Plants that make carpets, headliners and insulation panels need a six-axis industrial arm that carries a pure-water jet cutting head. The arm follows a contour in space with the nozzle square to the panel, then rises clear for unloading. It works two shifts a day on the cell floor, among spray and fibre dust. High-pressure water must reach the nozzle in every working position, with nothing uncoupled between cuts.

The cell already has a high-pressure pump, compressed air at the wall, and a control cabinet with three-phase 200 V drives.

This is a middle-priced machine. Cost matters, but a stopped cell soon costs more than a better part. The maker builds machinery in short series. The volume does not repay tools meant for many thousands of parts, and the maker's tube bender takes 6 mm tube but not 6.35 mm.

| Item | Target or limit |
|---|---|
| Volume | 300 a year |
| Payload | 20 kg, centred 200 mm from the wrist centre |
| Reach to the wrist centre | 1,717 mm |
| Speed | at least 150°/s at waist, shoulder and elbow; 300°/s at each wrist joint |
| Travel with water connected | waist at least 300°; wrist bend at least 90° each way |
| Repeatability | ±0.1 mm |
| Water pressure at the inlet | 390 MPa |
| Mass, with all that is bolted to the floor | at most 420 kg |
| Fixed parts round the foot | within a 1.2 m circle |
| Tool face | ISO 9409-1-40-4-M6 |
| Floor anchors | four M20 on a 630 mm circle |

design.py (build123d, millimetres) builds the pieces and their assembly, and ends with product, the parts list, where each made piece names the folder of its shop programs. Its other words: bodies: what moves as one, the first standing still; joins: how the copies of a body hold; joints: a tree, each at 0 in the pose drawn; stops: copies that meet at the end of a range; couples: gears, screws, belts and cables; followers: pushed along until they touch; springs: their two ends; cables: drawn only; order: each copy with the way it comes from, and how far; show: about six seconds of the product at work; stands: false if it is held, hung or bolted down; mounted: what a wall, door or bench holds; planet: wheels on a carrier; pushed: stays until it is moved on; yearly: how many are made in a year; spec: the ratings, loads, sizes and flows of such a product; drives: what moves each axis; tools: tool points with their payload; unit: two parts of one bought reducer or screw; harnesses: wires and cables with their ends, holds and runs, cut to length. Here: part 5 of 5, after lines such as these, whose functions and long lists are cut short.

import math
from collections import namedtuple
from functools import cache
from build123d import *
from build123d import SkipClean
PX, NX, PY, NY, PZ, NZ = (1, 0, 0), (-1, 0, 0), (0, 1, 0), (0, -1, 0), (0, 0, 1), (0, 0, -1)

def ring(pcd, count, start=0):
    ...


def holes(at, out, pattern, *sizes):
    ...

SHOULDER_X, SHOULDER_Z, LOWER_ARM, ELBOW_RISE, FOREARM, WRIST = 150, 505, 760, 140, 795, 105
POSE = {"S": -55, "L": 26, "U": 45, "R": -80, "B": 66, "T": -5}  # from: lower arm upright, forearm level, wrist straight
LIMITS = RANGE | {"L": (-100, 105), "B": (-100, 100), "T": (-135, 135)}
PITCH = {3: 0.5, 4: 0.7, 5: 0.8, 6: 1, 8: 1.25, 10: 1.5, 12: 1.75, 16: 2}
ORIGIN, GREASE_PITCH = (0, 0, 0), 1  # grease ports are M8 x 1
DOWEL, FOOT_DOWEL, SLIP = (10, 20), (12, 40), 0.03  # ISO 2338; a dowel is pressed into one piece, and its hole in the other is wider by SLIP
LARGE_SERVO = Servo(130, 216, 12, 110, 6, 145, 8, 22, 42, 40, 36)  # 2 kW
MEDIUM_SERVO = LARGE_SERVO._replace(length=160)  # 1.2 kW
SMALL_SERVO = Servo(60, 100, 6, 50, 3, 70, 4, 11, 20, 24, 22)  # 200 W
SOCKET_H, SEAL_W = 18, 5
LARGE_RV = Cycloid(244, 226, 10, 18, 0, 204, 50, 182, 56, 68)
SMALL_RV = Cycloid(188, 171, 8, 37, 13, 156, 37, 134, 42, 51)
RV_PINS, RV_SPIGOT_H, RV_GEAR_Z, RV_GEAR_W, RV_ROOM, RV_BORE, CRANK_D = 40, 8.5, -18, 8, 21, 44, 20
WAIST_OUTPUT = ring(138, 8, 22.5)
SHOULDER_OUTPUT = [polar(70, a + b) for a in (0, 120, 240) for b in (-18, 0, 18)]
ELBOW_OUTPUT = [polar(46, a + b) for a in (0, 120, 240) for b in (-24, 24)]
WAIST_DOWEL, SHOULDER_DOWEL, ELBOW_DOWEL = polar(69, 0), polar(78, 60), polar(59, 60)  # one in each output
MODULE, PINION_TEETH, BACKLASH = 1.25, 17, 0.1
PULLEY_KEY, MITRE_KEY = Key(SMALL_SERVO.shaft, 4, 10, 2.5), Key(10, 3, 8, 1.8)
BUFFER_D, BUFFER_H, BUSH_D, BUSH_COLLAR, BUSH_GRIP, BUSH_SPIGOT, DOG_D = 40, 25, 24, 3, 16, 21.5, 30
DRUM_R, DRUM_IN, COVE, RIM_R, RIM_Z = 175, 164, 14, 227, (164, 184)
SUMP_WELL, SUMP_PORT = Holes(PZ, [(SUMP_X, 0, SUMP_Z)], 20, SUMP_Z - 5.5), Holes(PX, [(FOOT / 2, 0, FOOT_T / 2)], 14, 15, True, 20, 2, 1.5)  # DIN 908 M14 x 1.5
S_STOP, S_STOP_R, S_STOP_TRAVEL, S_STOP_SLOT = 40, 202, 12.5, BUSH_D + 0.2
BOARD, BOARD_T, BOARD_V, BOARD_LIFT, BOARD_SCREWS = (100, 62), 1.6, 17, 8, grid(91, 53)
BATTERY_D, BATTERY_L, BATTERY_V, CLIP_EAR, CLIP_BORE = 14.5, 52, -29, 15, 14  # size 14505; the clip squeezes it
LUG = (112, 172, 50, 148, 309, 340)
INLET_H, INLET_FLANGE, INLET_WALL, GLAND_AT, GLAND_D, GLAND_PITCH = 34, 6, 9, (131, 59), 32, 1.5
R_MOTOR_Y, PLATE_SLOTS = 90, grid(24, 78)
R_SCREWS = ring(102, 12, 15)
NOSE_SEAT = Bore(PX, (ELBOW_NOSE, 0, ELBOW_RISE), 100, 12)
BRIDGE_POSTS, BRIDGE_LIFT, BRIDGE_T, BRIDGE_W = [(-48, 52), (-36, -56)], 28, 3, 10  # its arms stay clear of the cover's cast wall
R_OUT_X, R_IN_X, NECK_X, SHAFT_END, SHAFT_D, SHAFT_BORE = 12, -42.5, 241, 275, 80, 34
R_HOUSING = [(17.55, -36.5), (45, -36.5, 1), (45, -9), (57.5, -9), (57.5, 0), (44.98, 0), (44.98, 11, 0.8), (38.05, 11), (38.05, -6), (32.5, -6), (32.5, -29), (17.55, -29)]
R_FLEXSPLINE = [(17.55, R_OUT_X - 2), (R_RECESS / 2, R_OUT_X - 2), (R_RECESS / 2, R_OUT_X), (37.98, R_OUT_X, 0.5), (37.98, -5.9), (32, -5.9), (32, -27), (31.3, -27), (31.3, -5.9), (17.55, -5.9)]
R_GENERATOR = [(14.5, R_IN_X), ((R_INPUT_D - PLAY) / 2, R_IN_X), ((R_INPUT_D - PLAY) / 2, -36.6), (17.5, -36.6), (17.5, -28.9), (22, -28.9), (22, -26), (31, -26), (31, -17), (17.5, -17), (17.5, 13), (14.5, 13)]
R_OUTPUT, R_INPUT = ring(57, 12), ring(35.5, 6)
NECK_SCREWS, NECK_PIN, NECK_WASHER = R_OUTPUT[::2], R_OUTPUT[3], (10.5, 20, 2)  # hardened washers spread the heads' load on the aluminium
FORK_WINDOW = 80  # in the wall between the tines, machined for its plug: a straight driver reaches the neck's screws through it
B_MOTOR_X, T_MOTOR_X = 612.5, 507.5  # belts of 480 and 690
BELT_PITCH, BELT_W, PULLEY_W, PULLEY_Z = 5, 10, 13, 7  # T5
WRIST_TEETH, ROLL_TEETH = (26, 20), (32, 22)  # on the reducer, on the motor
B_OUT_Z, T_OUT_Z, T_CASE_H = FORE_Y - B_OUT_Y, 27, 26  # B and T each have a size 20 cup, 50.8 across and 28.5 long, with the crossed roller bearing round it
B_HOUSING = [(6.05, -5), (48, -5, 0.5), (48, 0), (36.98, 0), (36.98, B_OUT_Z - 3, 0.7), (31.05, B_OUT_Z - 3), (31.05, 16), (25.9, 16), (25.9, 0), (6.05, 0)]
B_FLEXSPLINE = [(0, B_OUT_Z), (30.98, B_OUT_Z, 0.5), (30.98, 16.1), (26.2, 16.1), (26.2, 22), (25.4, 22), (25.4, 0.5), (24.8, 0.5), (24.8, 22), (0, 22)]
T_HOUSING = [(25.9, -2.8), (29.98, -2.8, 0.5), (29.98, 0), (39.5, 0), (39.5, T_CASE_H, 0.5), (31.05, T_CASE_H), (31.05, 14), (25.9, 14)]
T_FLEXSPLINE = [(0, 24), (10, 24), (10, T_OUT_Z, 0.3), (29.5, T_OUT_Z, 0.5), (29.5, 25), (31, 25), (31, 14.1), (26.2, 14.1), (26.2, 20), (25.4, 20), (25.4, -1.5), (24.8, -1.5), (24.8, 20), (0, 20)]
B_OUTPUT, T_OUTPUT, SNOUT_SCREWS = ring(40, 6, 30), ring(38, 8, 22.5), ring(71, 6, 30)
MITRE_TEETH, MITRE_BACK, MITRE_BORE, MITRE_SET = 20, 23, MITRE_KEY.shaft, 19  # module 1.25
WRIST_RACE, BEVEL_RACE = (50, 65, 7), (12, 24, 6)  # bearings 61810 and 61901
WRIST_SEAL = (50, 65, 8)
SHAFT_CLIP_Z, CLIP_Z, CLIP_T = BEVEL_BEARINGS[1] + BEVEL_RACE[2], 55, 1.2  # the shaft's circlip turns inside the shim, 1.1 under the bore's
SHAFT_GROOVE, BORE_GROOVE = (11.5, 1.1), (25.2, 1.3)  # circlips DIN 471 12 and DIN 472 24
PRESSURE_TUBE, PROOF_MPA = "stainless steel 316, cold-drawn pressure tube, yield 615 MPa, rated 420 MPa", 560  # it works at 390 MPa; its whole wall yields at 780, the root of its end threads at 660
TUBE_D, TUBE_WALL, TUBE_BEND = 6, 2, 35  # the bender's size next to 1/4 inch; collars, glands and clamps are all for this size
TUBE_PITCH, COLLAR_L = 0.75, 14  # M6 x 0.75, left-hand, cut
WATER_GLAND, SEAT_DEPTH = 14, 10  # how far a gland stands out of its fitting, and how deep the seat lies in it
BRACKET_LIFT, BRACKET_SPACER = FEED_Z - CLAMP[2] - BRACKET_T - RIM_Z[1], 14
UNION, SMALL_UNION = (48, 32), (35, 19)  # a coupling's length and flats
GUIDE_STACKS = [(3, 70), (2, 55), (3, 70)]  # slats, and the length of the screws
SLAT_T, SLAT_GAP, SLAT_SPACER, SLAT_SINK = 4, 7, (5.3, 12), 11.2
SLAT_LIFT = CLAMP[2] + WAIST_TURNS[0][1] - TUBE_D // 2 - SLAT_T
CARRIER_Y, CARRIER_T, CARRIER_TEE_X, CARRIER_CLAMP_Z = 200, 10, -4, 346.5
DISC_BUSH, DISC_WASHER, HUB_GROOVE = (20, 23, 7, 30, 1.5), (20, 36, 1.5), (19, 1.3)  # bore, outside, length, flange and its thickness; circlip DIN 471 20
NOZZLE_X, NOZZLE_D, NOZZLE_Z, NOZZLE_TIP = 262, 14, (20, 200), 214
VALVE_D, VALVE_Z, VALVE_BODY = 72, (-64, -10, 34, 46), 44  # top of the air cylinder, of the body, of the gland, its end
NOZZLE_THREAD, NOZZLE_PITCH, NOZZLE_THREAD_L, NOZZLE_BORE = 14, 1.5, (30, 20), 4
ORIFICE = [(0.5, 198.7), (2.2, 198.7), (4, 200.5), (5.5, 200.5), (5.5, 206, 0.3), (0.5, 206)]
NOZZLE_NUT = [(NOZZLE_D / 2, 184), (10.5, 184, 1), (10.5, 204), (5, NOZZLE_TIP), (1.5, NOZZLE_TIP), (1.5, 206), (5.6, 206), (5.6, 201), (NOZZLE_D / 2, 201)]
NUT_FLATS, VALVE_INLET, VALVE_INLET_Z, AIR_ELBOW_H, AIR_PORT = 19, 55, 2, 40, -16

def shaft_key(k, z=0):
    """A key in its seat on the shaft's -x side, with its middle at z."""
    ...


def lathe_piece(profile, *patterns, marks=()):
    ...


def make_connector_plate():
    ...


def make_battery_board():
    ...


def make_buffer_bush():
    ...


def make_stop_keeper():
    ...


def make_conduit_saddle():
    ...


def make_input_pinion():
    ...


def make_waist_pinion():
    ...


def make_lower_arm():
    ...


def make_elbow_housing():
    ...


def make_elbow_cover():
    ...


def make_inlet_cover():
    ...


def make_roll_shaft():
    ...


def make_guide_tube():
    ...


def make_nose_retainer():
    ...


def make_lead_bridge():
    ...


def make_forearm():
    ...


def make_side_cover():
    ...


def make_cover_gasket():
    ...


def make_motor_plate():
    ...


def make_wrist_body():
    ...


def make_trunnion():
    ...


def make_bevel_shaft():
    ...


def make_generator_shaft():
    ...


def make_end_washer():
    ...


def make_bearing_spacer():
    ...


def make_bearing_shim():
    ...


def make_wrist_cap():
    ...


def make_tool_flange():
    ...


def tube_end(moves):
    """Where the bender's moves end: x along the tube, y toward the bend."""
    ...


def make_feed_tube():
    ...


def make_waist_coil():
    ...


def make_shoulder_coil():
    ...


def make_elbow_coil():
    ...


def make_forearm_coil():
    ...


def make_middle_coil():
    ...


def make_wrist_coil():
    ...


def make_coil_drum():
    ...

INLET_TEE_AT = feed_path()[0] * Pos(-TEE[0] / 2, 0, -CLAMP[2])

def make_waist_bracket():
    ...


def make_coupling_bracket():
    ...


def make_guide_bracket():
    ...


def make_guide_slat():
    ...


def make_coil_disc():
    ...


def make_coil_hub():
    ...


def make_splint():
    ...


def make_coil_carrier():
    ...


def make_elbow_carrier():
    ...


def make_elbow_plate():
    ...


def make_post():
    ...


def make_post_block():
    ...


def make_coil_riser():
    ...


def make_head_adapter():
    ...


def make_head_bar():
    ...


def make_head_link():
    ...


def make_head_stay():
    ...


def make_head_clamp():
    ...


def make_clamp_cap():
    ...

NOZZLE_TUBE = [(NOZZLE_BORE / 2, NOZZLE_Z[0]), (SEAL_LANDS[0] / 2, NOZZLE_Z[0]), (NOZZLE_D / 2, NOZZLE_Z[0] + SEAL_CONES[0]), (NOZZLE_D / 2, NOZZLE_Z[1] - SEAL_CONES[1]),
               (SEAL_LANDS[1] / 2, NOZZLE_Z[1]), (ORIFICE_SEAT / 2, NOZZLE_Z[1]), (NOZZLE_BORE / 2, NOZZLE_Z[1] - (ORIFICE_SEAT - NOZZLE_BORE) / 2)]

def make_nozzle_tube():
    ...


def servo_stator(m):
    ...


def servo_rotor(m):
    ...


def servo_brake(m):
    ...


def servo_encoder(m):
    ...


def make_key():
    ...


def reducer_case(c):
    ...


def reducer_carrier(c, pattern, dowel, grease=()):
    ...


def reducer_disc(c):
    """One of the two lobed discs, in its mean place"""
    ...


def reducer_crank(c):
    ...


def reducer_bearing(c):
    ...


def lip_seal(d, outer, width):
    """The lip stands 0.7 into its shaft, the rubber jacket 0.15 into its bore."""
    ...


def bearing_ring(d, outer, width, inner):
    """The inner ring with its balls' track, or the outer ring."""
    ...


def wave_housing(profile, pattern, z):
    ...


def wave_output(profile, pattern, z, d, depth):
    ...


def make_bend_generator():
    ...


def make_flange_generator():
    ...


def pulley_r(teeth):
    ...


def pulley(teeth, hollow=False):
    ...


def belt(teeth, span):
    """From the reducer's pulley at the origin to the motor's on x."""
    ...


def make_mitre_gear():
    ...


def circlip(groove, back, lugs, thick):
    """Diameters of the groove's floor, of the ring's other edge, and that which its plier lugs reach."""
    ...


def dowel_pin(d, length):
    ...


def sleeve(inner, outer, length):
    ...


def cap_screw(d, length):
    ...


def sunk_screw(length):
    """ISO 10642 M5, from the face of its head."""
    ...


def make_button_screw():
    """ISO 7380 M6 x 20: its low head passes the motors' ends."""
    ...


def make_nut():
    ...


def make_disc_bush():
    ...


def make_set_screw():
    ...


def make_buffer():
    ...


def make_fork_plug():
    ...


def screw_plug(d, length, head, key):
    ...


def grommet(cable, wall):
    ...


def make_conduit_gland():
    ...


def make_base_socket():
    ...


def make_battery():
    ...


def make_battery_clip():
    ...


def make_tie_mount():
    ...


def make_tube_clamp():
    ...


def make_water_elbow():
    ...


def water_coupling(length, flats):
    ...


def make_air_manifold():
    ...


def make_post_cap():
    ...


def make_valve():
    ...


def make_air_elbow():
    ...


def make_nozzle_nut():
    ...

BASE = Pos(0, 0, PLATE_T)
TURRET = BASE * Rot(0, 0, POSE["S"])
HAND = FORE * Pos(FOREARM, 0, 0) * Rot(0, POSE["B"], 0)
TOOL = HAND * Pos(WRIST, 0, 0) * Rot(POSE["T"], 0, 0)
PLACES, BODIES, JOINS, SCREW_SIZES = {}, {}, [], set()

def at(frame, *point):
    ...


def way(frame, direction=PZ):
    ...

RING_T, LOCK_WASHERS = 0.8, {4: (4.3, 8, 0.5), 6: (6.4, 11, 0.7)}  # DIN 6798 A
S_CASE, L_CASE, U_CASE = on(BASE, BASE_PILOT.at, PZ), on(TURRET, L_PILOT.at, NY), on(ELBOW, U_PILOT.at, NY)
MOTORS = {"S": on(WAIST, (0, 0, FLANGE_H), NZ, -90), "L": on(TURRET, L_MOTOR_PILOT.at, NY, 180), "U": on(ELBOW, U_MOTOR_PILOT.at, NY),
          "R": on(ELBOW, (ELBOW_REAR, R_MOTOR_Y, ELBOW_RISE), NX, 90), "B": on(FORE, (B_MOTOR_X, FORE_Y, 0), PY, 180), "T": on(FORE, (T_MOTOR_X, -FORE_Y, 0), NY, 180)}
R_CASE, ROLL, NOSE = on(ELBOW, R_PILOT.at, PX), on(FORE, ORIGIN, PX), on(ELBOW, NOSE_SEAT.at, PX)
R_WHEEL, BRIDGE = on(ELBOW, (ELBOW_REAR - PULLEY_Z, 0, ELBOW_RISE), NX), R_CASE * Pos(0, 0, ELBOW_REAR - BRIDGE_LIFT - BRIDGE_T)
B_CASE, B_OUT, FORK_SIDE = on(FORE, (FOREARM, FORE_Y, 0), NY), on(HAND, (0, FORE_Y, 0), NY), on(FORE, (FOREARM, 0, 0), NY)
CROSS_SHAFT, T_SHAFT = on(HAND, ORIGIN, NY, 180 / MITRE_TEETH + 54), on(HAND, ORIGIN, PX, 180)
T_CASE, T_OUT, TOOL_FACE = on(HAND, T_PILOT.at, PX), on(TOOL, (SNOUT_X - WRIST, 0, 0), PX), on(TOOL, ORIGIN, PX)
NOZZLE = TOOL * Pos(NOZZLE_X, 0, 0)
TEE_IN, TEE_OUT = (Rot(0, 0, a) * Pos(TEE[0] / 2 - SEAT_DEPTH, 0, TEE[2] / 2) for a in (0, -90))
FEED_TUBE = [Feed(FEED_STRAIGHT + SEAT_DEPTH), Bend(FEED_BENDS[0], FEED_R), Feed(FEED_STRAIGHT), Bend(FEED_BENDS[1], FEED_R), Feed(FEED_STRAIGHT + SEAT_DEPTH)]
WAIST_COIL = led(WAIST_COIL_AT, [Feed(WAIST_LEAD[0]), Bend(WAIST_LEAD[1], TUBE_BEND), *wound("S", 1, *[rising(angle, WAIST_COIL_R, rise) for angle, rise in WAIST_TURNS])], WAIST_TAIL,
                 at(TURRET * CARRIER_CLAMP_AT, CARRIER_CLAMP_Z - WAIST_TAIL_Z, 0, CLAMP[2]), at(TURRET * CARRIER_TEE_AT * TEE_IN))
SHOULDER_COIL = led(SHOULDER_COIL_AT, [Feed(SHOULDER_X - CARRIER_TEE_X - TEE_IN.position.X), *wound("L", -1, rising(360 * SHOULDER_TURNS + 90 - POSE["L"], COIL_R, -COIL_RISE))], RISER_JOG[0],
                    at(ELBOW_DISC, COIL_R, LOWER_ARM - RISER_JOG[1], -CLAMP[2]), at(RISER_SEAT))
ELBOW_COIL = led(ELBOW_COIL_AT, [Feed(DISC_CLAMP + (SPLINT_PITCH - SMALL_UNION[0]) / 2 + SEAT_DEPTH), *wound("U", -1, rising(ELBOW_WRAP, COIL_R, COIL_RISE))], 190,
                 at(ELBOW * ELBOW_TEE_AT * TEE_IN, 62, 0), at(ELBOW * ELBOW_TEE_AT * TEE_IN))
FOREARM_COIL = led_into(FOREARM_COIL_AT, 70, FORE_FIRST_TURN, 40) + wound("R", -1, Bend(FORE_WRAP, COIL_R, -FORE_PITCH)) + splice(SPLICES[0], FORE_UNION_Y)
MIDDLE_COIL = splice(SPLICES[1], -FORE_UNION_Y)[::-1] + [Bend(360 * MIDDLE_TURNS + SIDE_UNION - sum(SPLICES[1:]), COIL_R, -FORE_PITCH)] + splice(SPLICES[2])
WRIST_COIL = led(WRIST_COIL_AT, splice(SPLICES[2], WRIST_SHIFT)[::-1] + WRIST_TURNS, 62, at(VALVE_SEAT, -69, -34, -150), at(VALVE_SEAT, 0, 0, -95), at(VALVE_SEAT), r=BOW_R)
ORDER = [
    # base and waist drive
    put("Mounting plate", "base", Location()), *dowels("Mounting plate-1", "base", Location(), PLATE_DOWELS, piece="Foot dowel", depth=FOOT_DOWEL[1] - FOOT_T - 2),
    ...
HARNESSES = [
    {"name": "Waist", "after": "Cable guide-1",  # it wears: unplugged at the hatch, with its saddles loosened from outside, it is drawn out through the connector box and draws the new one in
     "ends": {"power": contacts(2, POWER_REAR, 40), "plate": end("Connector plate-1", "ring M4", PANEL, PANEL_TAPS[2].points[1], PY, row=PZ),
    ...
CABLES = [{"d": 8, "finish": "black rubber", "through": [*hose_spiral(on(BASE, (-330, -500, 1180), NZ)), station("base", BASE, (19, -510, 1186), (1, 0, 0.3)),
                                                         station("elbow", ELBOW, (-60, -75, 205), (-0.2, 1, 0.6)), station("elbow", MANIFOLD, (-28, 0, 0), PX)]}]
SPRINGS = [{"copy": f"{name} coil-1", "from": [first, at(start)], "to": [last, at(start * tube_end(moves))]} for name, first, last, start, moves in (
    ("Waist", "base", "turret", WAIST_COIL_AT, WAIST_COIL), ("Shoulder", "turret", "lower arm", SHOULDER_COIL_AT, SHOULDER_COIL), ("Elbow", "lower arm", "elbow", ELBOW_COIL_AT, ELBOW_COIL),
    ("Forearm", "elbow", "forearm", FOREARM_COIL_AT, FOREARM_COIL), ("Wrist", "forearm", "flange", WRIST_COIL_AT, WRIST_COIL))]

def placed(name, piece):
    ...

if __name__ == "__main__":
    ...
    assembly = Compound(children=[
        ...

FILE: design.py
        *placed("Sealing ring", sleeve(8.2, 11.5, 1)),  # Sealing ring
        *placed("Grease plug", screw_plug(8, 8, 12, 4)),  # Grease plug
        *placed("Medium servo stator", servo_stator(MEDIUM_SERVO)),  # Medium servo stator
        *placed("Medium servo brake", servo_brake(MEDIUM_SERVO)),  # Medium servo brake
        *placed("Medium servo encoder", servo_encoder(MEDIUM_SERVO)),  # Medium servo encoder
        *placed("Medium servo rotor", servo_rotor(MEDIUM_SERVO)),  # Medium servo rotor
        *placed("Key", make_key()),  # Key
        *placed("Pulley key", shaft_key(PULLEY_KEY)),  # Pulley key
        *placed("Mitre key", shaft_key(MITRE_KEY)),  # Mitre key
        *placed("Waist pinion", make_waist_pinion()),  # Waist pinion
        *placed("Shoulder reducer carrier", reducer_carrier(LARGE_RV, SHOULDER_OUTPUT, SHOULDER_DOWEL)),  # Shoulder reducer carrier
        *placed("Large servo stator", servo_stator(LARGE_SERVO)),  # Large servo stator
        *placed("Large servo brake", servo_brake(LARGE_SERVO)),  # Large servo brake
        *placed("Large servo encoder", servo_encoder(LARGE_SERVO)),  # Large servo encoder
        *placed("Large servo rotor", servo_rotor(LARGE_SERVO)),  # Large servo rotor
        *placed("Input pinion", make_input_pinion()),  # Input pinion
        *placed("Buffer bush", make_buffer_bush()),  # Buffer bush
        *placed("Buffer", make_buffer()),  # Buffer
        *placed("Stop keeper", make_stop_keeper()),  # Stop keeper
        *placed("Lower arm", make_lower_arm()),  # Lower arm
        *placed("Conduit saddle", make_conduit_saddle()),  # Conduit saddle
        *placed("Elbow housing", make_elbow_housing()),  # Elbow housing
        *placed("Tie mount", make_tie_mount()),  # Tie mount
        *placed("Small reducer case", reducer_case(SMALL_RV)),  # Small reducer case
        *placed("Elbow reducer carrier", reducer_carrier(SMALL_RV, ELBOW_OUTPUT, ELBOW_DOWEL)),  # Elbow reducer carrier
        *placed("Small reducer bearing", reducer_bearing(SMALL_RV)),  # Small reducer bearing
        *placed("Small reducer seal", lip_seal(SMALL_RV.out_d, SMALL_RV.out_d + 12, SEAL_W)),  # Small reducer seal
        *placed("Small reducer disc", reducer_disc(SMALL_RV)),  # Small reducer disc
        *placed("Small reducer crank", reducer_crank(SMALL_RV)),  # Small reducer crank
        *placed("Grommet", grommet(10, 6)),  # Grommet
        *placed("Roll reducer housing", wave_housing(R_HOUSING, R_SCREWS, 0)),  # Roll reducer housing
        *placed("Roll reducer flexspline", wave_output(R_FLEXSPLINE, R_OUTPUT, R_OUT_X, 4, 6)),  # Roll reducer flexspline
        *placed("Roll reducer generator", lathe_piece(R_GENERATOR, holes((0, 0, R_IN_X), NZ, R_INPUT, 3, 4.5))),  # Roll reducer generator
        *placed("Roll shaft", make_roll_shaft()),  # Roll shaft
        *placed("Guide tube", make_guide_tube()),  # Guide tube
        *placed("Hollow pulley", pulley(ROLL_TEETH[0], hollow=True)),  # Hollow pulley
        *placed("Nose bearing inner", bearing_ring(SHAFT_D, NOSE_SEAT.d, 10, inner=True)),  # Nose bearing inner
        *placed("Nose bearing outer", bearing_ring(SHAFT_D, NOSE_SEAT.d, 10, inner=False)),  # Nose bearing outer
        *placed("Nose retainer", make_nose_retainer()),  # Nose retainer
        *placed("Nose seal", lip_seal(SHAFT_D, 95, 8)),  # Nose seal
        *placed("Small servo stator", servo_stator(SMALL_SERVO)),  # Small servo stator
        *placed("Small servo brake", servo_brake(SMALL_SERVO)),  # Small servo brake
        *placed("Small servo encoder", servo_encoder(SMALL_SERVO)),  # Small servo encoder
        *placed("Small servo rotor", servo_rotor(SMALL_SERVO)),  # Small servo rotor
        *placed("Motor plate", make_motor_plate()),  # Motor plate
        *placed("Roll pulley", pulley(ROLL_TEETH[1])),  # Roll pulley
        *placed("Set screw", make_set_screw()),  # Set screw
        *placed("Roll belt", belt(ROLL_TEETH, R_MOTOR_Y)),  # Roll belt
        *placed("Bridge spacer", sleeve(4.3, 8, BRIDGE_LIFT)),  # Bridge spacer
        *placed("Lead bridge", make_lead_bridge()),  # Lead bridge
        *placed("Forearm", make_forearm()),  # Forearm
        *placed("Neck washer", sleeve(*NECK_WASHER)),  # Neck washer
        *placed("Fork plug", make_fork_plug()),  # Fork plug
        *placed("Wrist body", make_wrist_body()),  # Wrist body
        *placed("Bevel shaft", make_bevel_shaft()),  # Bevel shaft
        *placed("Generator shaft", make_generator_shaft()),  # Generator shaft
        *placed("End washer", make_end_washer()),  # End washer
        *placed("Bevel bearing inner", bearing_ring(*BEVEL_RACE, inner=True)),  # Bevel bearing inner
        *placed("Bevel bearing outer", bearing_ring(*BEVEL_RACE, inner=False)),  # Bevel bearing outer
        *placed("Bearing spacer", make_bearing_spacer()),  # Bearing spacer
        *placed("Bearing shim", make_bearing_shim()),  # Bearing shim
        *placed("Shaft circlip", circlip(SHAFT_GROOVE[0], 15, 18.1, 1)),  # Shaft circlip
        *placed("Bore circlip", circlip(BORE_GROOVE[0], 20.5, 16.4, CLIP_T)),  # Bore circlip
        *placed("Wrist bearing inner", bearing_ring(*WRIST_RACE, inner=True)),  # Wrist bearing inner
        *placed("Wrist bearing outer", bearing_ring(*WRIST_RACE, inner=False)),  # Wrist bearing outer
        *placed("Wrist seal", lip_seal(*WRIST_SEAL)),  # Wrist seal
        *placed("Bend reducer housing", wave_housing(B_HOUSING, ring(86, 16), 0)),  # Bend reducer housing
        *placed("Bend reducer flexspline", wave_output(B_FLEXSPLINE, B_OUTPUT, B_OUT_Z, 5, 6.5)),  # Bend reducer flexspline
        *placed("Bend reducer generator", make_bend_generator()),  # Bend reducer generator
        *placed("Mitre gear", make_mitre_gear()),  # Mitre gear
        *placed("Trunnion", make_trunnion()),  # Trunnion
        *placed("Flange reducer housing", wave_housing(T_HOUSING, SNOUT_SCREWS, T_CASE_H)),  # Flange reducer housing
        *placed("Flange reducer flexspline", wave_output(T_FLEXSPLINE, T_OUTPUT, T_OUT_Z, 3, 6)),  # Flange reducer flexspline
        *placed("Flange reducer generator", make_flange_generator()),  # Flange reducer generator
        *placed("Wrist cap", make_wrist_cap()),  # Wrist cap
        *placed("Tool flange", make_tool_flange()),  # Tool flange
        *placed("Flange seal", lip_seal(50, 60, 7)),  # Flange seal
        *placed("Wrist pulley", pulley(WRIST_TEETH[0])),  # Wrist pulley
        *placed("Motor pulley", pulley(WRIST_TEETH[1])),  # Motor pulley
        *placed("Bend belt", belt(WRIST_TEETH, FOREARM - B_MOTOR_X)),  # Bend belt
        *placed("Flange belt", belt(WRIST_TEETH, FOREARM - T_MOTOR_X)),  # Flange belt
        *placed("Connector plate", make_connector_plate()),  # Connector plate
        *placed("Base socket", make_base_socket()),  # Base socket
        *placed("Board spacer", sleeve(3.2, 6, BOARD_LIFT)),  # Board spacer
        *placed("Battery board", make_battery_board()),  # Battery board
        *placed("Battery clip", make_battery_clip()),  # Battery clip
        *placed("Battery", make_battery()),  # Battery
        *placed("Inlet cover", make_inlet_cover()),  # Inlet cover
        *placed("Conduit gland", make_conduit_gland()),  # Conduit gland
        *placed("Elbow cover", make_elbow_cover()),  # Elbow cover
        *placed("Cover gasket", make_cover_gasket()),  # Cover gasket
        *placed("Side cover", make_side_cover()),  # Side cover
        *placed("Bracket spacer", sleeve(6.4, BRACKET_SPACER, BRACKET_LIFT)),  # Bracket spacer
        *placed("Waist bracket", make_waist_bracket()),  # Waist bracket
        *placed("Coupling bracket", make_coupling_bracket()),  # Coupling bracket
        *placed("Guide bracket", make_guide_bracket()),  # Guide bracket
        *placed("Guide spacer", sleeve(*SLAT_SPACER, SLAT_LIFT)),  # Guide spacer
        *placed("Slat spacer", sleeve(*SLAT_SPACER, SLAT_GAP)),  # Slat spacer
        *placed("Guide slat", make_guide_slat()),  # Guide slat
        *placed("Tube clamp", make_tube_clamp()),  # Tube clamp
        *placed("Feed tube", make_feed_tube()),  # Feed tube
        *placed("Water elbow", make_water_elbow()),  # Water elbow
        *placed("Water coupling", water_coupling(*UNION)),  # Water coupling
        *placed("Line coupling", water_coupling(*SMALL_UNION)),  # Line coupling
        *placed("Waist coil", make_waist_coil()),  # Waist coil
        *placed("Coil drum", make_coil_drum()),  # Coil drum
        *placed("Button screw", make_button_screw()),  # Button screw
        *placed("Nut", make_nut()),  # Nut
        *placed("Coil hub", make_coil_hub()),  # Coil hub
        *placed("Coil disc", make_coil_disc()),  # Coil disc
        *placed("Disc bush", make_disc_bush()),  # Disc bush
        *placed("Thrust washer", sleeve(*DISC_WASHER)),  # Thrust washer
        *placed("Hub circlip", circlip(HUB_GROOVE[0], 24, 27, CLIP_T)),  # Hub circlip
        *placed("Splint", make_splint()),  # Splint
        *placed("Carrier spacer", sleeve(10.5, 22, CARRIER_Y - LUG[3])),  # Carrier spacer
        *placed("Coil carrier", make_coil_carrier()),  # Coil carrier
        *placed("Post block", make_post_block()),  # Post block
        *placed("Shoulder coil", make_shoulder_coil()),  # Shoulder coil
        *placed("Post", make_post()),  # Post
        *placed("Post cap", make_post_cap()),  # Post cap
        *placed("Elbow plate", make_elbow_plate()),  # Elbow plate
        *placed("Air manifold", make_air_manifold()),  # Air manifold
        *placed("Elbow carrier", make_elbow_carrier()),  # Elbow carrier
        *placed("Elbow coil", make_elbow_coil()),  # Elbow coil
        *placed("Forearm coil", make_forearm_coil()),  # Forearm coil
        *placed("Middle coil", make_middle_coil()),  # Middle coil
        *placed("Wrist coil", make_wrist_coil()),  # Wrist coil
        *placed("Coil riser", make_coil_riser()),  # Coil riser
        *placed("Dowel", dowel_pin(6, 14)),  # Dowel
        *placed("Head adapter", make_head_adapter()),  # Head adapter
        *placed("Head bar", make_head_bar()),  # Head bar
        *placed("Head link", make_head_link()),  # Head link
        *placed("Head clamp", make_head_clamp()),  # Head clamp
        *placed("Head stay", make_head_stay()),  # Head stay
        *placed("Valve", make_valve()),  # Valve
        *placed("Nozzle tube", make_nozzle_tube()),  # Nozzle tube
        *placed("Orifice", lathe_piece(ORIFICE)),  # Orifice
        *placed("Nozzle nut", make_nozzle_nut()),  # Nozzle nut
        *placed("Air elbow", make_air_elbow()),  # Air elbow
        *placed("Clamp cap", make_clamp_cap()),  # Clamp cap
        *placed("Sunk screw M5x55", sunk_screw(55)),  # Sunk screw M5x55
        *placed("Sunk screw M5x70", sunk_screw(70)),  # Sunk screw M5x70
        *placed("Screw M3x14", cap_screw(3, 14)),  # Screw M3x14
        *placed("Screw M3x18", cap_screw(3, 18)),  # Screw M3x18
        *placed("Screw M4x8", cap_screw(4, 8)),  # Screw M4x8
        *placed("Screw M4x10", cap_screw(4, 10)),  # Screw M4x10
        *placed("Screw M4x14", cap_screw(4, 14)),  # Screw M4x14
        *placed("Screw M4x16", cap_screw(4, 16)),  # Screw M4x16
        *placed("Screw M4x20", cap_screw(4, 20)),  # Screw M4x20
        *placed("Screw M4x25", cap_screw(4, 25)),  # Screw M4x25
        *placed("Screw M4x30", cap_screw(4, 30)),  # Screw M4x30
        *placed("Screw M4x40", cap_screw(4, 40)),  # Screw M4x40
        *placed("Screw M5x12", cap_screw(5, 12)),  # Screw M5x12
        *placed("Screw M5x14", cap_screw(5, 14)),  # Screw M5x14
        *placed("Screw M5x16", cap_screw(5, 16)),  # Screw M5x16
        *placed("Screw M5x20", cap_screw(5, 20)),  # Screw M5x20
        *placed("Screw M5x30", cap_screw(5, 30)),  # Screw M5x30
        *placed("Screw M5x35", cap_screw(5, 35)),  # Screw M5x35
        *placed("Screw M5x45", cap_screw(5, 45)),  # Screw M5x45
        *placed("Screw M5x50", cap_screw(5, 50)),  # Screw M5x50
        *placed("Screw M6x12", cap_screw(6, 12)),  # Screw M6x12
        *placed("Screw M6x20", cap_screw(6, 20)),  # Screw M6x20
        *placed("Screw M6x45", cap_screw(6, 45)),  # Screw M6x45
        *placed("Screw M6x60", cap_screw(6, 60)),  # Screw M6x60
        *placed("Screw M6x90", cap_screw(6, 90)),  # Screw M6x90
        *placed("Screw M6x100", cap_screw(6, 100)),  # Screw M6x100
        *placed("Screw M8x12", cap_screw(8, 12)),  # Screw M8x12
        *placed("Screw M8x20", cap_screw(8, 20)),  # Screw M8x20
        *placed("Screw M8x25", cap_screw(8, 25)),  # Screw M8x25
        *placed("Screw M8x30", cap_screw(8, 30)),  # Screw M8x30
        *placed("Screw M8x45", cap_screw(8, 45)),  # Screw M8x45
        *placed("Screw M8x50", cap_screw(8, 50)),  # Screw M8x50
        *placed("Screw M10x35", cap_screw(10, 35)),  # Screw M10x35
        *placed("Screw M10x40", cap_screw(10, 40)),  # Screw M10x40
        *placed("Screw M10x80", cap_screw(10, 80)),  # Screw M10x80
        *placed("Screw M12x30", cap_screw(12, 30)),  # Screw M12x30
        *placed("Screw M12x45", cap_screw(12, 45)),  # Screw M12x45
        *placed("Screw M16x50", cap_screw(16, 50)),  # Screw M16x50
    ])


# ---- The product
def made(material, finish, *names, **call_out):
    return {name: {"folder": name.lower().replace(" ", "_"), "material": material, "finish": finish, **call_out} for name in names}


def bought(name, material, finish, grams, **more):
    return {"bought": name, "material": material, "finish": finish, "grams": grams, **more}

def threads(male, d, pattern, z0, z1, pitch=None):
    return [{"male": male, "d": d, "pitch": pitch or PITCH[d], "from": [u, v, z0], "to": [u, v, z1]} for u, v in pattern]


def collar(tip, along, male=False):
    """The thread behind a tube's cone, and in the collar of its gland: M6 x 0.75, left-hand."""
    return {"male": male, "d": TUBE_D, "pitch": TUBE_PITCH, "from": list(Vector(tip) + Vector(along) * 3), "to": list(Vector(tip) + Vector(along) * COLLAR_L)}


def hinge(name, parent, child, frame, axis=PZ):
    limits = {"range": [end - POSE[name] for end in LIMITS[name]]} if name in LIMITS else {}
    return {"name": name, "type": "hinge", "on": parent, "moves": child, "at": at(frame), "axis": way(frame, axis), **limits}


GREY, CENTRE = "#c2c6c5 paint", [(0, 0)]
TUBES = {"Feed tube": FEED_TUBE, "Waist coil": WAIST_COIL, "Shoulder coil": SHOULDER_COIL, "Elbow coil": ELBOW_COIL, "Forearm coil": FOREARM_COIL, "Middle coil": MIDDLE_COIL, "Wrist coil": WRIST_COIL}
PORTS = "cone and thread for 6 mm tube, with M6 x 0.75 left-hand collars and anti-vibration glands, 420 MPa"
PIECES = {
    **made("ductile iron", "#7f8a8d paint", "Base"), **made("ductile iron", GREY, "Turret", "Lower arm"),
    **made("aluminium A356", GREY, "Elbow housing", "Forearm", "Wrist body", grade="A356-T6"), **made("aluminium A356", GREY, "Elbow cover", "Inlet cover", "Side cover"),
    **made("mild steel S235", "#3c3f41 paint", "Mounting plate"), **made("mild steel S235", "zinc steel", "Connector plate", "Motor plate", "Lead bridge"),
    **made("steel C45", "blackened steel", "Roll shaft", "Trunnion", "Bevel shaft", "Generator shaft", "End washer"), **made("steel C45", "zinc steel", "Waist flange", "Stop keeper"), **made("steel C45", "bright steel", "Bearing shim"),
    **made("alloy steel 42CrMo4", "bright steel", "Tool flange"), **made("alloy steel 42CrMo4", "zinc steel", "Buffer bush"),
    **made("case-hardening steel 16MnCr5", "bright steel", "Input pinion", "Waist pinion"),
    **made("aluminium 6061-T6", GREY, "Nose retainer", "Wrist cap"), **made("aluminium 6063-T6", "aluminium", "Post"),
    **made("aluminium 6061-T6", "aluminium", "Harness saddle", "Shelf saddle", "Conduit saddle", "Bearing spacer", "Post block", "Coil riser", "Coil hub", "Splint",
           "Head adapter", "Head bar", "Head link", "Head stay", "Head clamp", "Clamp cap"),
    **made("stainless steel 304", "#6b6864 steel", "Waist bracket", "Coupling bracket", "Guide bracket", "Coil carrier", "Elbow plate", "Elbow carrier"), **made("mild steel S235", GREY, "Hatch"),
    **made("aluminium 1050-H14", "#6b6864 paint", "Coil drum"), **made("aluminium 6061-T6", "#6b6864 aluminium", "Coil disc"), **made("acetal (POM)", "black plastic", "Guide slat"),
    **made(PRESSURE_TUBE, "stainless steel", *TUBES), **made("stainless steel 316", "stainless steel", "Nozzle tube", grade=PRESSURE_TUBE),
    **made("acetal (POM)", "white plastic", "Guide tube", "Cable guide"), **made("rubber NBR", "grey rubber", "Cover gasket", "Deck seal"), **made("FR4", "green", "Battery board"),
    **{f"Screw M{d}x{length}": {"bought": f"ISO4762 M{d}x{length}", "finish": "blackened steel" if d == 16 else "zinc steel"} for d, length in SCREW_SIZES},
    **{f"Sunk screw M5x{length}": {"bought": f"ISO10642 M5x{length}"} for _, length in GUIDE_STACKS},
    "Set screw": {"bought": "ISO4026 M4x6"}, "Button screw": {"bought": "ISO7380 M6x20", "finish": "zinc steel"}, "Nut": {"bought": "ISO4032 M6"}, "Washer": {"bought": "ISO7089 M16"}, "Neck washer": {"bought": "ISO7089 M10"}, "Dowel": {"bought": "ISO2338 6x14"},
    "Foot dowel": {"bought": "ISO2338 {}x{}".format(*FOOT_DOWEL)}, "Joint dowel": bought("diamond dowel pin {} x {}, hardened and ground, shank p6, head f7".format(*DOWEL), "steel", "bright steel", 10),
    **{f"Lock washer M{d}": bought(f"serrated lock washer DIN 6798 A for M{d}", "spring steel", "zinc steel", d * d / 100) for d in LOCK_WASHERS},
    **{name + " key": bought(f"shaft key with round ends, {k.w} x {k.w} x {k.length}", "steel C45", "bright steel", grams) for name, k, grams in (("Pulley", PULLEY_KEY, 1.15), ("Mitre", MITRE_KEY, 0.52))},
    "Key": bought("motor shaft key with round ends, 6 x 6 x 20", "steel C45", "bright steel", 5),
    "Shaft circlip": bought("shaft circlip DIN 471 12 x 1", "spring steel", "blackened steel", 0.5, flexible=True),
    "Bore circlip": bought("bore circlip DIN 472 24 x 1.2", "spring steel", "blackened steel", 1.4, flexible=True),
    "Hub circlip": bought("shaft circlip DIN 471 20 x 1.2", "spring steel", "blackened steel", 1.4, flexible=True),
    "Disc bush": bought("flanged plain bush 20 x 23 x 7, flange 30 x 1.5, dry-running polymer", "acetal (POM)", "black plastic", 1.7),
    "Thrust washer": bought("thrust washer 20 x 36 x 1.5, dry-running polymer", "acetal (POM)", "black plastic", 1.5),
    "Nose seal": bought("rotary shaft seal 80 x 95 x 8, type A, nbr", "rubber NBR", "black rubber", 25),
    "Wrist seal": bought("rotary shaft seal 50 x 65 x 8, type A, fkm", "rubber FKM", "black rubber", 14),
    "Flange seal": bought("rotary shaft seal 50 x 60 x 7, type A, fkm", "rubber FKM", "black rubber", 9),
    "Skirt seal": bought("V-ring VL-350, nbr, free bore 315, stretched over a 340 seat", "rubber NBR", "black rubber", 40),
    "Fork plug": bought(f"push-in rubber blanking plug for a {FORK_WINDOW} hole", "rubber NBR", "#c2c6c5 plastic", 22),
    "Buffer": bought(f"polyurethane buffer sleeve {BUSH_D} x {BUFFER_D} x {BUFFER_H - BUSH_COLLAR}, 90 Shore A", "rubber", "#b4b8b7 plastic", 21),
    "Grease nipple": bought("grease nipple M8x1, DIN 71412 A, straight", "steel", "zinc steel", 4.4, threads=threads(True, 8, CENTRE, 0, -5.5, GREASE_PITCH)),
    "Grease plug": bought("screw plug DIN908 M8x1, steel, hexagon socket 4", "steel", "zinc steel", 5.1, threads=threads(True, 8, CENTRE, 0, -8, GREASE_PITCH)),
    "Sump plug": bought("screw plug DIN908 M14x1.5, steel, hexagon socket 6", "steel", "zinc steel", 20, threads=threads(True, SUMP_PORT.d, CENTRE, 0, -12, SUMP_PORT.fine)),
    "Sump ring": bought("flat sealing ring DIN 7603 14 x 18 x 1.5, copper, for M14", "copper", "copper", 1.3),
    "Sealing ring": bought("flat sealing ring DIN 7603 8 x 11.5 x 1, copper, for M8", "copper", "copper", 0.5),
    **{name + " pulley": bought(f"timing pulley T5 without hub, {teeth} teeth, 10 mm belt, bored 11 with keyway, tapped M4", "aluminium", "aluminium", grams,
                                threads=[{"male": False, "d": 4, "pitch": 0.7, "from": [SMALL_SERVO.shaft / 2, 0, PULLEY_W / 2], "to": [pulley_r(teeth) - 2, 0, PULLEY_W / 2]}])
       for name, teeth, grams in (("Wrist", WRIST_TEETH[0], 41), ("Motor", WRIST_TEETH[1], 23), ("Roll", ROLL_TEETH[1], 28))},
    "Hollow pulley": bought("timing pulley T5, 32 teeth, 10 mm belt, bore 29, six screw holes", "aluminium", "aluminium", 42),
    "Mitre gear": bought("mitre gear, module 1.25, 20 teeth, hardened, bore 10 with keyway", "steel", "blackened steel", 30, threads=[{"male": False, "d": 4, "pitch": 0.7, "from": [MITRE_BORE / 2, 0, MITRE_SET], "to": [11, 0, MITRE_SET]}]),
    **{name + " belt": bought(f"timing belt T5, 10 wide, endless, {length} long", "rubber", "black rubber", length / 45, flexible=True) for name, length in (("Roll", 315), ("Bend", 480), ("Flange", 690))},
    "Grommet": bought("split rubber cable grommet, hole 20, cable 10", "rubber NBR", "black rubber", 4),
    "Conduit gland": bought("conduit gland M32 x 1.5 with strain relief", "PA6", "#c2c6c5 plastic", 18, threads=threads(True, GLAND_D, CENTRE, 0, -INLET_WALL, GLAND_PITCH)),
    "Base socket": bought("heavy-duty bulkhead socket, size 10B, 42 crimp contacts and earth, 250 V 10 A, with coding pins", "aluminium", "grey paint", 190),
    "Battery": bought("lithium battery pack ER14505 3.6 V 2.4 Ah with lead", "steel", "purple plastic", 20),
    "Battery clip": bought(f"P-clip {CLIP_BORE} mm, nylon, M4", "PA6", "white plastic", 2, flexible=True),
    **{name + " spacer": bought(f"spacer sleeve {size}", "aluminium", "aluminium", grams) for name, size, grams in (("Bridge", "4.3 x 8 x 28", 3), ("Board", "3.2 x 6 x 8", 0.5), ("Bracket", f"6.4 x {BRACKET_SPACER} x {BRACKET_LIFT}", 14))},
    **{name + " spacer": bought(f"spacer sleeve 5.3 x 12 x {length}, nylon", "PA6", "black plastic", length / 10) for name, length in (("Guide", SLAT_LIFT), ("Slat", SLAT_GAP))},
    "Carrier spacer": bought("spacer sleeve 10.5 x 22 x 52", "steel C45", "zinc steel", 120),
    "Tie mount": bought("self-adhesive cable tie mount 19 x 19", "PA6", "white plastic", 0.9),
    "Post cap": bought("push-on rubber cap for 40 x 40", "rubber", "black rubber", 9),
    "Tube clamp": bought("half of a two-screw clamp for 6 mm tube, aluminium, M5", "aluminium", "black paint", 22),
    "Water elbow": bought(f"high-pressure elbow, {PORTS}", "stainless steel 316", "stainless steel", 430, threads=[collar(at(port), way(port, PX)) for port in (TEE_IN, TEE_OUT)]),
    **{name + " coupling": bought(f"high-pressure coupling, {flats} across flats, {PORTS}", "stainless steel 316", "stainless steel", grams, threads=[collar((SEAT_DEPTH, 0, 0), NX), collar((length - SEAT_DEPTH, 0, 0), PX)])
       for name, (length, flats), grams in (("Water", UNION, 330), ("Line", SMALL_UNION, 120))},
    "Air manifold": bought("air manifold block with two push-in ports for 8 mm hose", "aluminium", "black plastic", 100),
    "Air elbow": bought("push-in elbow M10 x 1, long, for 8 mm hose", "brass", "#3c8ce0 plastic", 30, threads=threads(True, 10, CENTRE, 0, -6, 1)),
    "Valve": bought("waterjet on-off valve, air operated, normally closed, 420 MPa", "stainless steel 316", "stainless steel", 1500,
                    threads=threads(False, NOZZLE_THREAD, CENTRE, NOZZLE_TUBE[2][1], VALVE_Z[3], NOZZLE_PITCH) + threads(False, 10, CENTRE, VALVE_Z[0], VALVE_Z[0] + 8, 1)
                    + [collar((-VALVE_INLET, 0, VALVE_INLET_Z + SEAT_DEPTH), NZ)]),
    "Orifice": bought("sapphire waterjet orifice 0.25 in its mount", "stainless steel 316", "stainless steel", 4),
    "Nozzle nut": bought("waterjet nozzle nut M14 x 1.5", "stainless steel 316", "stainless steel", 35, threads=threads(False, NOZZLE_THREAD, CENTRE, NOZZLE_NUT[0][1], NOZZLE_NUT[-1][1], NOZZLE_PITCH)),
}
for name, sold_as, grams in (("Nose", "thin section bearing 80 x 100 x 10, radial, 15 kN", 150), ("Wrist", "thin section bearing 50 x 65 x 7, radial, 6.1 kN", 52), ("Bevel", "sealed ball bearing 61901-2RS, 12 x 24 x 6", 11)):
    PIECES |= {f"{name} bearing {part}": bought(sold_as, "bearing steel", "bright steel", share * grams) for part, share in (("inner", 0.4), ("outer", 0.6))}
for size, rating, grams in (("Large", "2 kW, 9.5 N m, wound for 5000 rpm", 10000), ("Medium", "1.2 kW, 5.7 N m, wound for 5000 rpm", 7000), ("Small", "200 W, 0.64 N m, wound for 6000 rpm", 1300)):
    PIECES |= {f"{size} servo {part}": bought(f"AC servo motor 200 V {rating}, with 24 V brake and absolute encoder", "steel", finish, share * grams)
               for part, finish, share in (("stator", "black paint", 0.56), ("rotor", "bright steel", 0.24), ("brake", "black paint", 0.16), ("encoder", "black plastic", 0.04))}
for size in ("Large", "Medium"):
    PIECES[size + " servo rotor"]["threads"] = threads(False, 6, CENTRE, LARGE_SERVO.shaft_l, LARGE_SERVO.shaft_l - 16)
for size, c, rating, grams, carriers in (("Large", LARGE_RV, "161 to 1, 1225 N m", (4100, 240, 12, 2250, 580, 6500), {"Waist": WAIST_OUTPUT, "Shoulder": SHOULDER_OUTPUT}), ("Small", SMALL_RV, "121 to 1, 600 N m", (3350, 180, 9, 530, 350, 3050), {"Elbow": ELBOW_OUTPUT})):
    sold_as = f"two-stage cycloidal reducer, {rating}"
    PIECES |= {f"{size} reducer {part}": bought(sold_as, material, finish, mass) for mass, (part, material, finish) in zip(grams, (
        ("case", "alloy steel", GREY), ("bearing", "bearing steel", "bright steel"), ("seal", "rubber NBR", "black rubber"), ("disc", "bearing steel", "bright steel"), ("crank", "alloy steel", "blackened steel")))}
    PIECES |= {f"{name} reducer carrier": bought(sold_as, "alloy steel", "grey steel", grams[-1], threads=threads(False, 12, pattern, c.out_z, c.out_z - 19)) for name, pattern in carriers.items()}
for name, rating, grams, output in (("Roll", "greased for life, hollow unit 25, 80 to 1, 63 N m, bore 29", 2050, threads(False, 4, R_OUTPUT, R_OUT_X, R_OUT_X - 6)),
                                    ("Bend", "greased for life, high-torque cup unit 20 with input shaft, 80 to 1, 44 N m", 1100, threads(False, 5, B_OUTPUT, B_OUT_Z, B_OUT_Z - 6.5)),
                                    ("Flange", "cup unit 20, 50 to 1, 25 N m", 820, threads(False, 3, T_OUTPUT, T_OUT_Z, T_OUT_Z - 6))):
    PIECES |= {f"{name} reducer {part}": bought(f"strain wave reducer with crossed roller bearing, {rating}", "alloy steel", finish, round(share * grams))
               for part, finish, share in (("housing", "grey steel", 0.6), ("flexspline", "bright steel", 0.28), ("generator", "blackened steel", 0.12))}
    PIECES[name + " reducer flexspline"]["threads"] = output
PIECES["Roll reducer generator"]["threads"] = threads(False, 3, R_INPUT, R_IN_X, R_IN_X + 4.5)
for name, moves in TUBES.items():
    PIECES[name]["threads"] = [collar(ORIGIN, PX, True), collar(at(tube_end(moves)), way(tube_end(moves), NX), True)]
PIECES["Nozzle tube"]["threads"] = [t for z, s, length in zip(NOZZLE_Z, (1, -1), NOZZLE_THREAD_L) for t in threads(True, NOZZLE_THREAD, CENTRE, z, z + s * length, NOZZLE_PITCH)]

# axis, the carrier's body, size, first crank, ratio, the part that the axis turns
CRANK_SETS = [("S", "turret", "Large", 0, -RV_PINS, "disc-2"), ("L", "lower arm", "Large", 3, RV_PINS, "disc-4"), ("U", "lower arm", "Small", 0, -RV_PINS, "case-1")]
PANEL_CUT = [(-5, 5, -10, -24, 18, -18), (18, -2, 3, -36, 16, -11), (37, -1, 1, -52, 11, -9), (25, 15, -29, -60, -3, -16), (12, 16, -31, -38, 6, -25), (-4, 26, -49, -20, 15, -37)]  # S, L, U, R, B, T
UNLOADING = (-35, -20, -105, -10, 24, -120)

product = {
    "name": "Six-axis 20 kg industrial arm with waterjet head",
    "yearly": 300,
    "pieces": PIECES,
    "bodies": BODIES,
    "joins": JOINS,
    "joints": [
        hinge("S", "base", "turret", TURRET), hinge("L", "turret", "lower arm", L_CASE, NZ), hinge("U", "lower arm", "elbow", U_CASE, NZ),
        hinge("R", "elbow", "forearm", ROLL), hinge("B", "forearm", "wrist", HAND, PY), hinge("T", "wrist", "flange", T_CASE),
        *[hinge(axis + " rotor", body, axis + " rotor", MOTORS[axis]) for axis, body in zip("SLURBT", ("turret", "turret", "elbow", "elbow", "forearm", "forearm"))],
        *[hinge(f"{axis} crank {k + 1}", body, f"{axis} crank {k + 1}", PLACES[size + " reducer crank"][first + k]) for axis, body, size, first, _, _ in CRANK_SETS for k in range(3)],
        hinge("R input", "elbow", "R input", R_WHEEL), hinge("B input", "forearm", "B input", B_CASE, NZ), hinge("T input", "wrist", "T input", T_SHAFT),
        hinge("cross shaft", "wrist", "cross shaft", CROSS_SHAFT),  # it runs in the forearm's trunnion, on the B axis; its angle, and so the T rotor's, counts from the wrist
        hinge("waist stop", "base", "waist stop", BASE * Pos(0, 0, RIM_Z[1])) | {"range": [-S_STOP_TRAVEL, S_STOP_TRAVEL]},
    ],
    "stops": [{"joint": "waist stop", "at": s * S_STOP_TRAVEL, "between": ["Buffer bush-1", "Base-1"]} for s in (-1, 1)],
    "followers": [{"joint": "waist stop", "between": ["Buffer-1", "Turret-1"], "pushed": True}],
    "couples": [
        *[{"follows": f"{axis} crank {k + 1}", "drive": axis, "ratio": ratio, "between": [f"{size} reducer crank-{first + k + 1}", f"{size} reducer {output}"], "unit": True} for axis, _, size, first, ratio, output in CRANK_SETS for k in range(3)],
        {"follows": "S rotor", "drive": "S crank 1", "ratio": LARGE_RV.teeth / PINION_TEETH, "between": ["Waist pinion-1", "Large reducer crank-1"]},
        {"follows": "L rotor", "drive": "L crank 1", "ratio": -LARGE_RV.teeth / PINION_TEETH - 1 / RV_PINS, "between": ["Input pinion-1", "Large reducer crank-4"], "planet": True},
        {"follows": "U rotor", "drive": "U crank 1", "ratio": -SMALL_RV.teeth / PINION_TEETH - 1 / RV_PINS, "between": ["Input pinion-2", "Small reducer crank-1"], "planet": True},
        {"follows": "R input", "drive": "R", "ratio": 80, "between": ["Roll reducer generator-1", "Roll reducer flexspline-1"], "unit": True},
        {"follows": "B input", "drive": "B", "ratio": -80, "between": ["Bend reducer generator-1", "Bend reducer flexspline-1"], "unit": True},
        {"follows": "T input", "drive": "T", "ratio": -50, "between": ["Flange reducer generator-1", "Flange reducer flexspline-1"], "unit": True},
        {"follows": "cross shaft", "drive": "T input", "ratio": -1, "between": ["Mitre gear-2", "Mitre gear-1"]},
        {"follows": "R rotor", "drive": "R input", "between": ["Roll pulley-1", "Hollow pulley-1"], "belt": "Roll belt-1"},
        {"follows": "B rotor", "drive": "B input", "between": ["Motor pulley-1", "Wrist pulley-1"], "belt": "Bend belt-1"},
        {"follows": "T rotor", "drive": "cross shaft", "between": ["Motor pulley-2", "Wrist pulley-2"], "belt": "Flange belt-1"},
    ],
    # Torque at the joint: motor x ratio x 0.85 (cycloidal) or 0.68 (belt and strain wave), and no more than the reducer bears.
    # Ratios in all: S 160, L 161, U 121, R 116, B 104, T 65. At full speed the large motors make 4570 rpm of 5000, the small ones 5980 of 6000.
    # Rated torque holds up to the motors' rated 2000 and 3000 rpm, rated power above. 20 kg at 200 from the wrist's centre ask 40 N m of R and B.
    "drives": [{"joint": axis, "by": [f"{size} servo stator-{k}", f"{size} servo rotor-{k}"], "rated": rated, "peak": peak, "speed": speed, "brake": True, **({"with": "B"} if axis == "T" else {})}
               for axis, size, k, rated, peak, speed in (("S", "Medium", 1, 775, 2170, 170), ("L", "Large", 1, 1225, 3060, 170), ("U", "Medium", 2, 585, 1500, 175),
                                                         ("R", "Small", 1, 50, 137, 305), ("B", "Small", 2, 44, 96, 345), ("T", "Small", 3, 25, 56, 525))],
    "tools": [{"on": "Tool flange-1", "at": at(TOOL), "payload_kg": 20}],
    "harnesses": HARNESSES,
    # Supply, all from the control cabinet (three-phase 200 V, 2.8 kVA), through the two sockets of the base:
    #   motors    one servo amplifier each, 200 V; power socket, six contacts an axis (U, V, W, PE, brake), harnesses Waist and Arm.
    #             S, U 9.1 A (25 peak) on 2.5 mm2; L 14.3 A (34 peak) on 2 x 1.5 mm2, with contacts 37 to 40; R, B, T 1.6 A (5 peak) on AWG22
    #             back EMF at full speed: S 172 V, L 183 V, U 134 V
    #   brakes    24 V, 0.7 A each at most, one relay each, applied without current; the same harnesses, AWG24
    #   waist     the flexing loop is harness Waist; it meets harness Arm at five plug pairs behind the turret's hatch
    #   wrist     motors, brakes and encoders of B and T go on from two plugs under the elbow cover, in harness Wrist
    #   encoders  5 V, 0.9 A, and one serial pair each; encoder socket, Encoder link, fuse F1 and J1 to J6 of the battery board, screened cables in Waist and Arm
    #   backup    3.6 V from the battery through J8 and D1; a fresh pack goes on J9 before the old one comes off
    #   roll      its motor's flying leads meet harness Arm at two more plugs there
    #   screens   each has a pin of its own in every plug; the battery board joins them and leads them to the encoder socket's earth contact and to contact 15
    #   earth     the power socket's leading earth contact to a screw in the base; from a second screw there to the connector plate
    #   stop      the two-channel stop circuit is in cabinet and pendant: it opens the amplifiers' contactors, drops the brake relays, and vents the air that holds the jet valve open
    "cables": CABLES,
    "springs": SPRINGS,
    "order": ORDER,
    "show": [*[{"move": dict(zip(POSE, angles)), "seconds": 0.6, "steady": True} for angles in PANEL_CUT + PANEL_CUT[:1]],
             {"move": dict(zip(POSE, UNLOADING)), "seconds": 1.4}, {"move": dict.fromkeys(POSE, 0), "seconds": 1.4}],
    "stands": False,
    "mounted": ["Mounting plate-1"],
    "spec": {"grams": 280000 + 75000 + 17000,
             "mates": [["Tool flange-1", "PCD 40"]],
             "flows": [{"of": "water", "bar": 3900, "in": at(BASE * INLET_TEE_AT * TEE_OUT, 4, 0), "out": at(NOZZLE, 0, 0, NOZZLE_TIP - 2)}]},
}
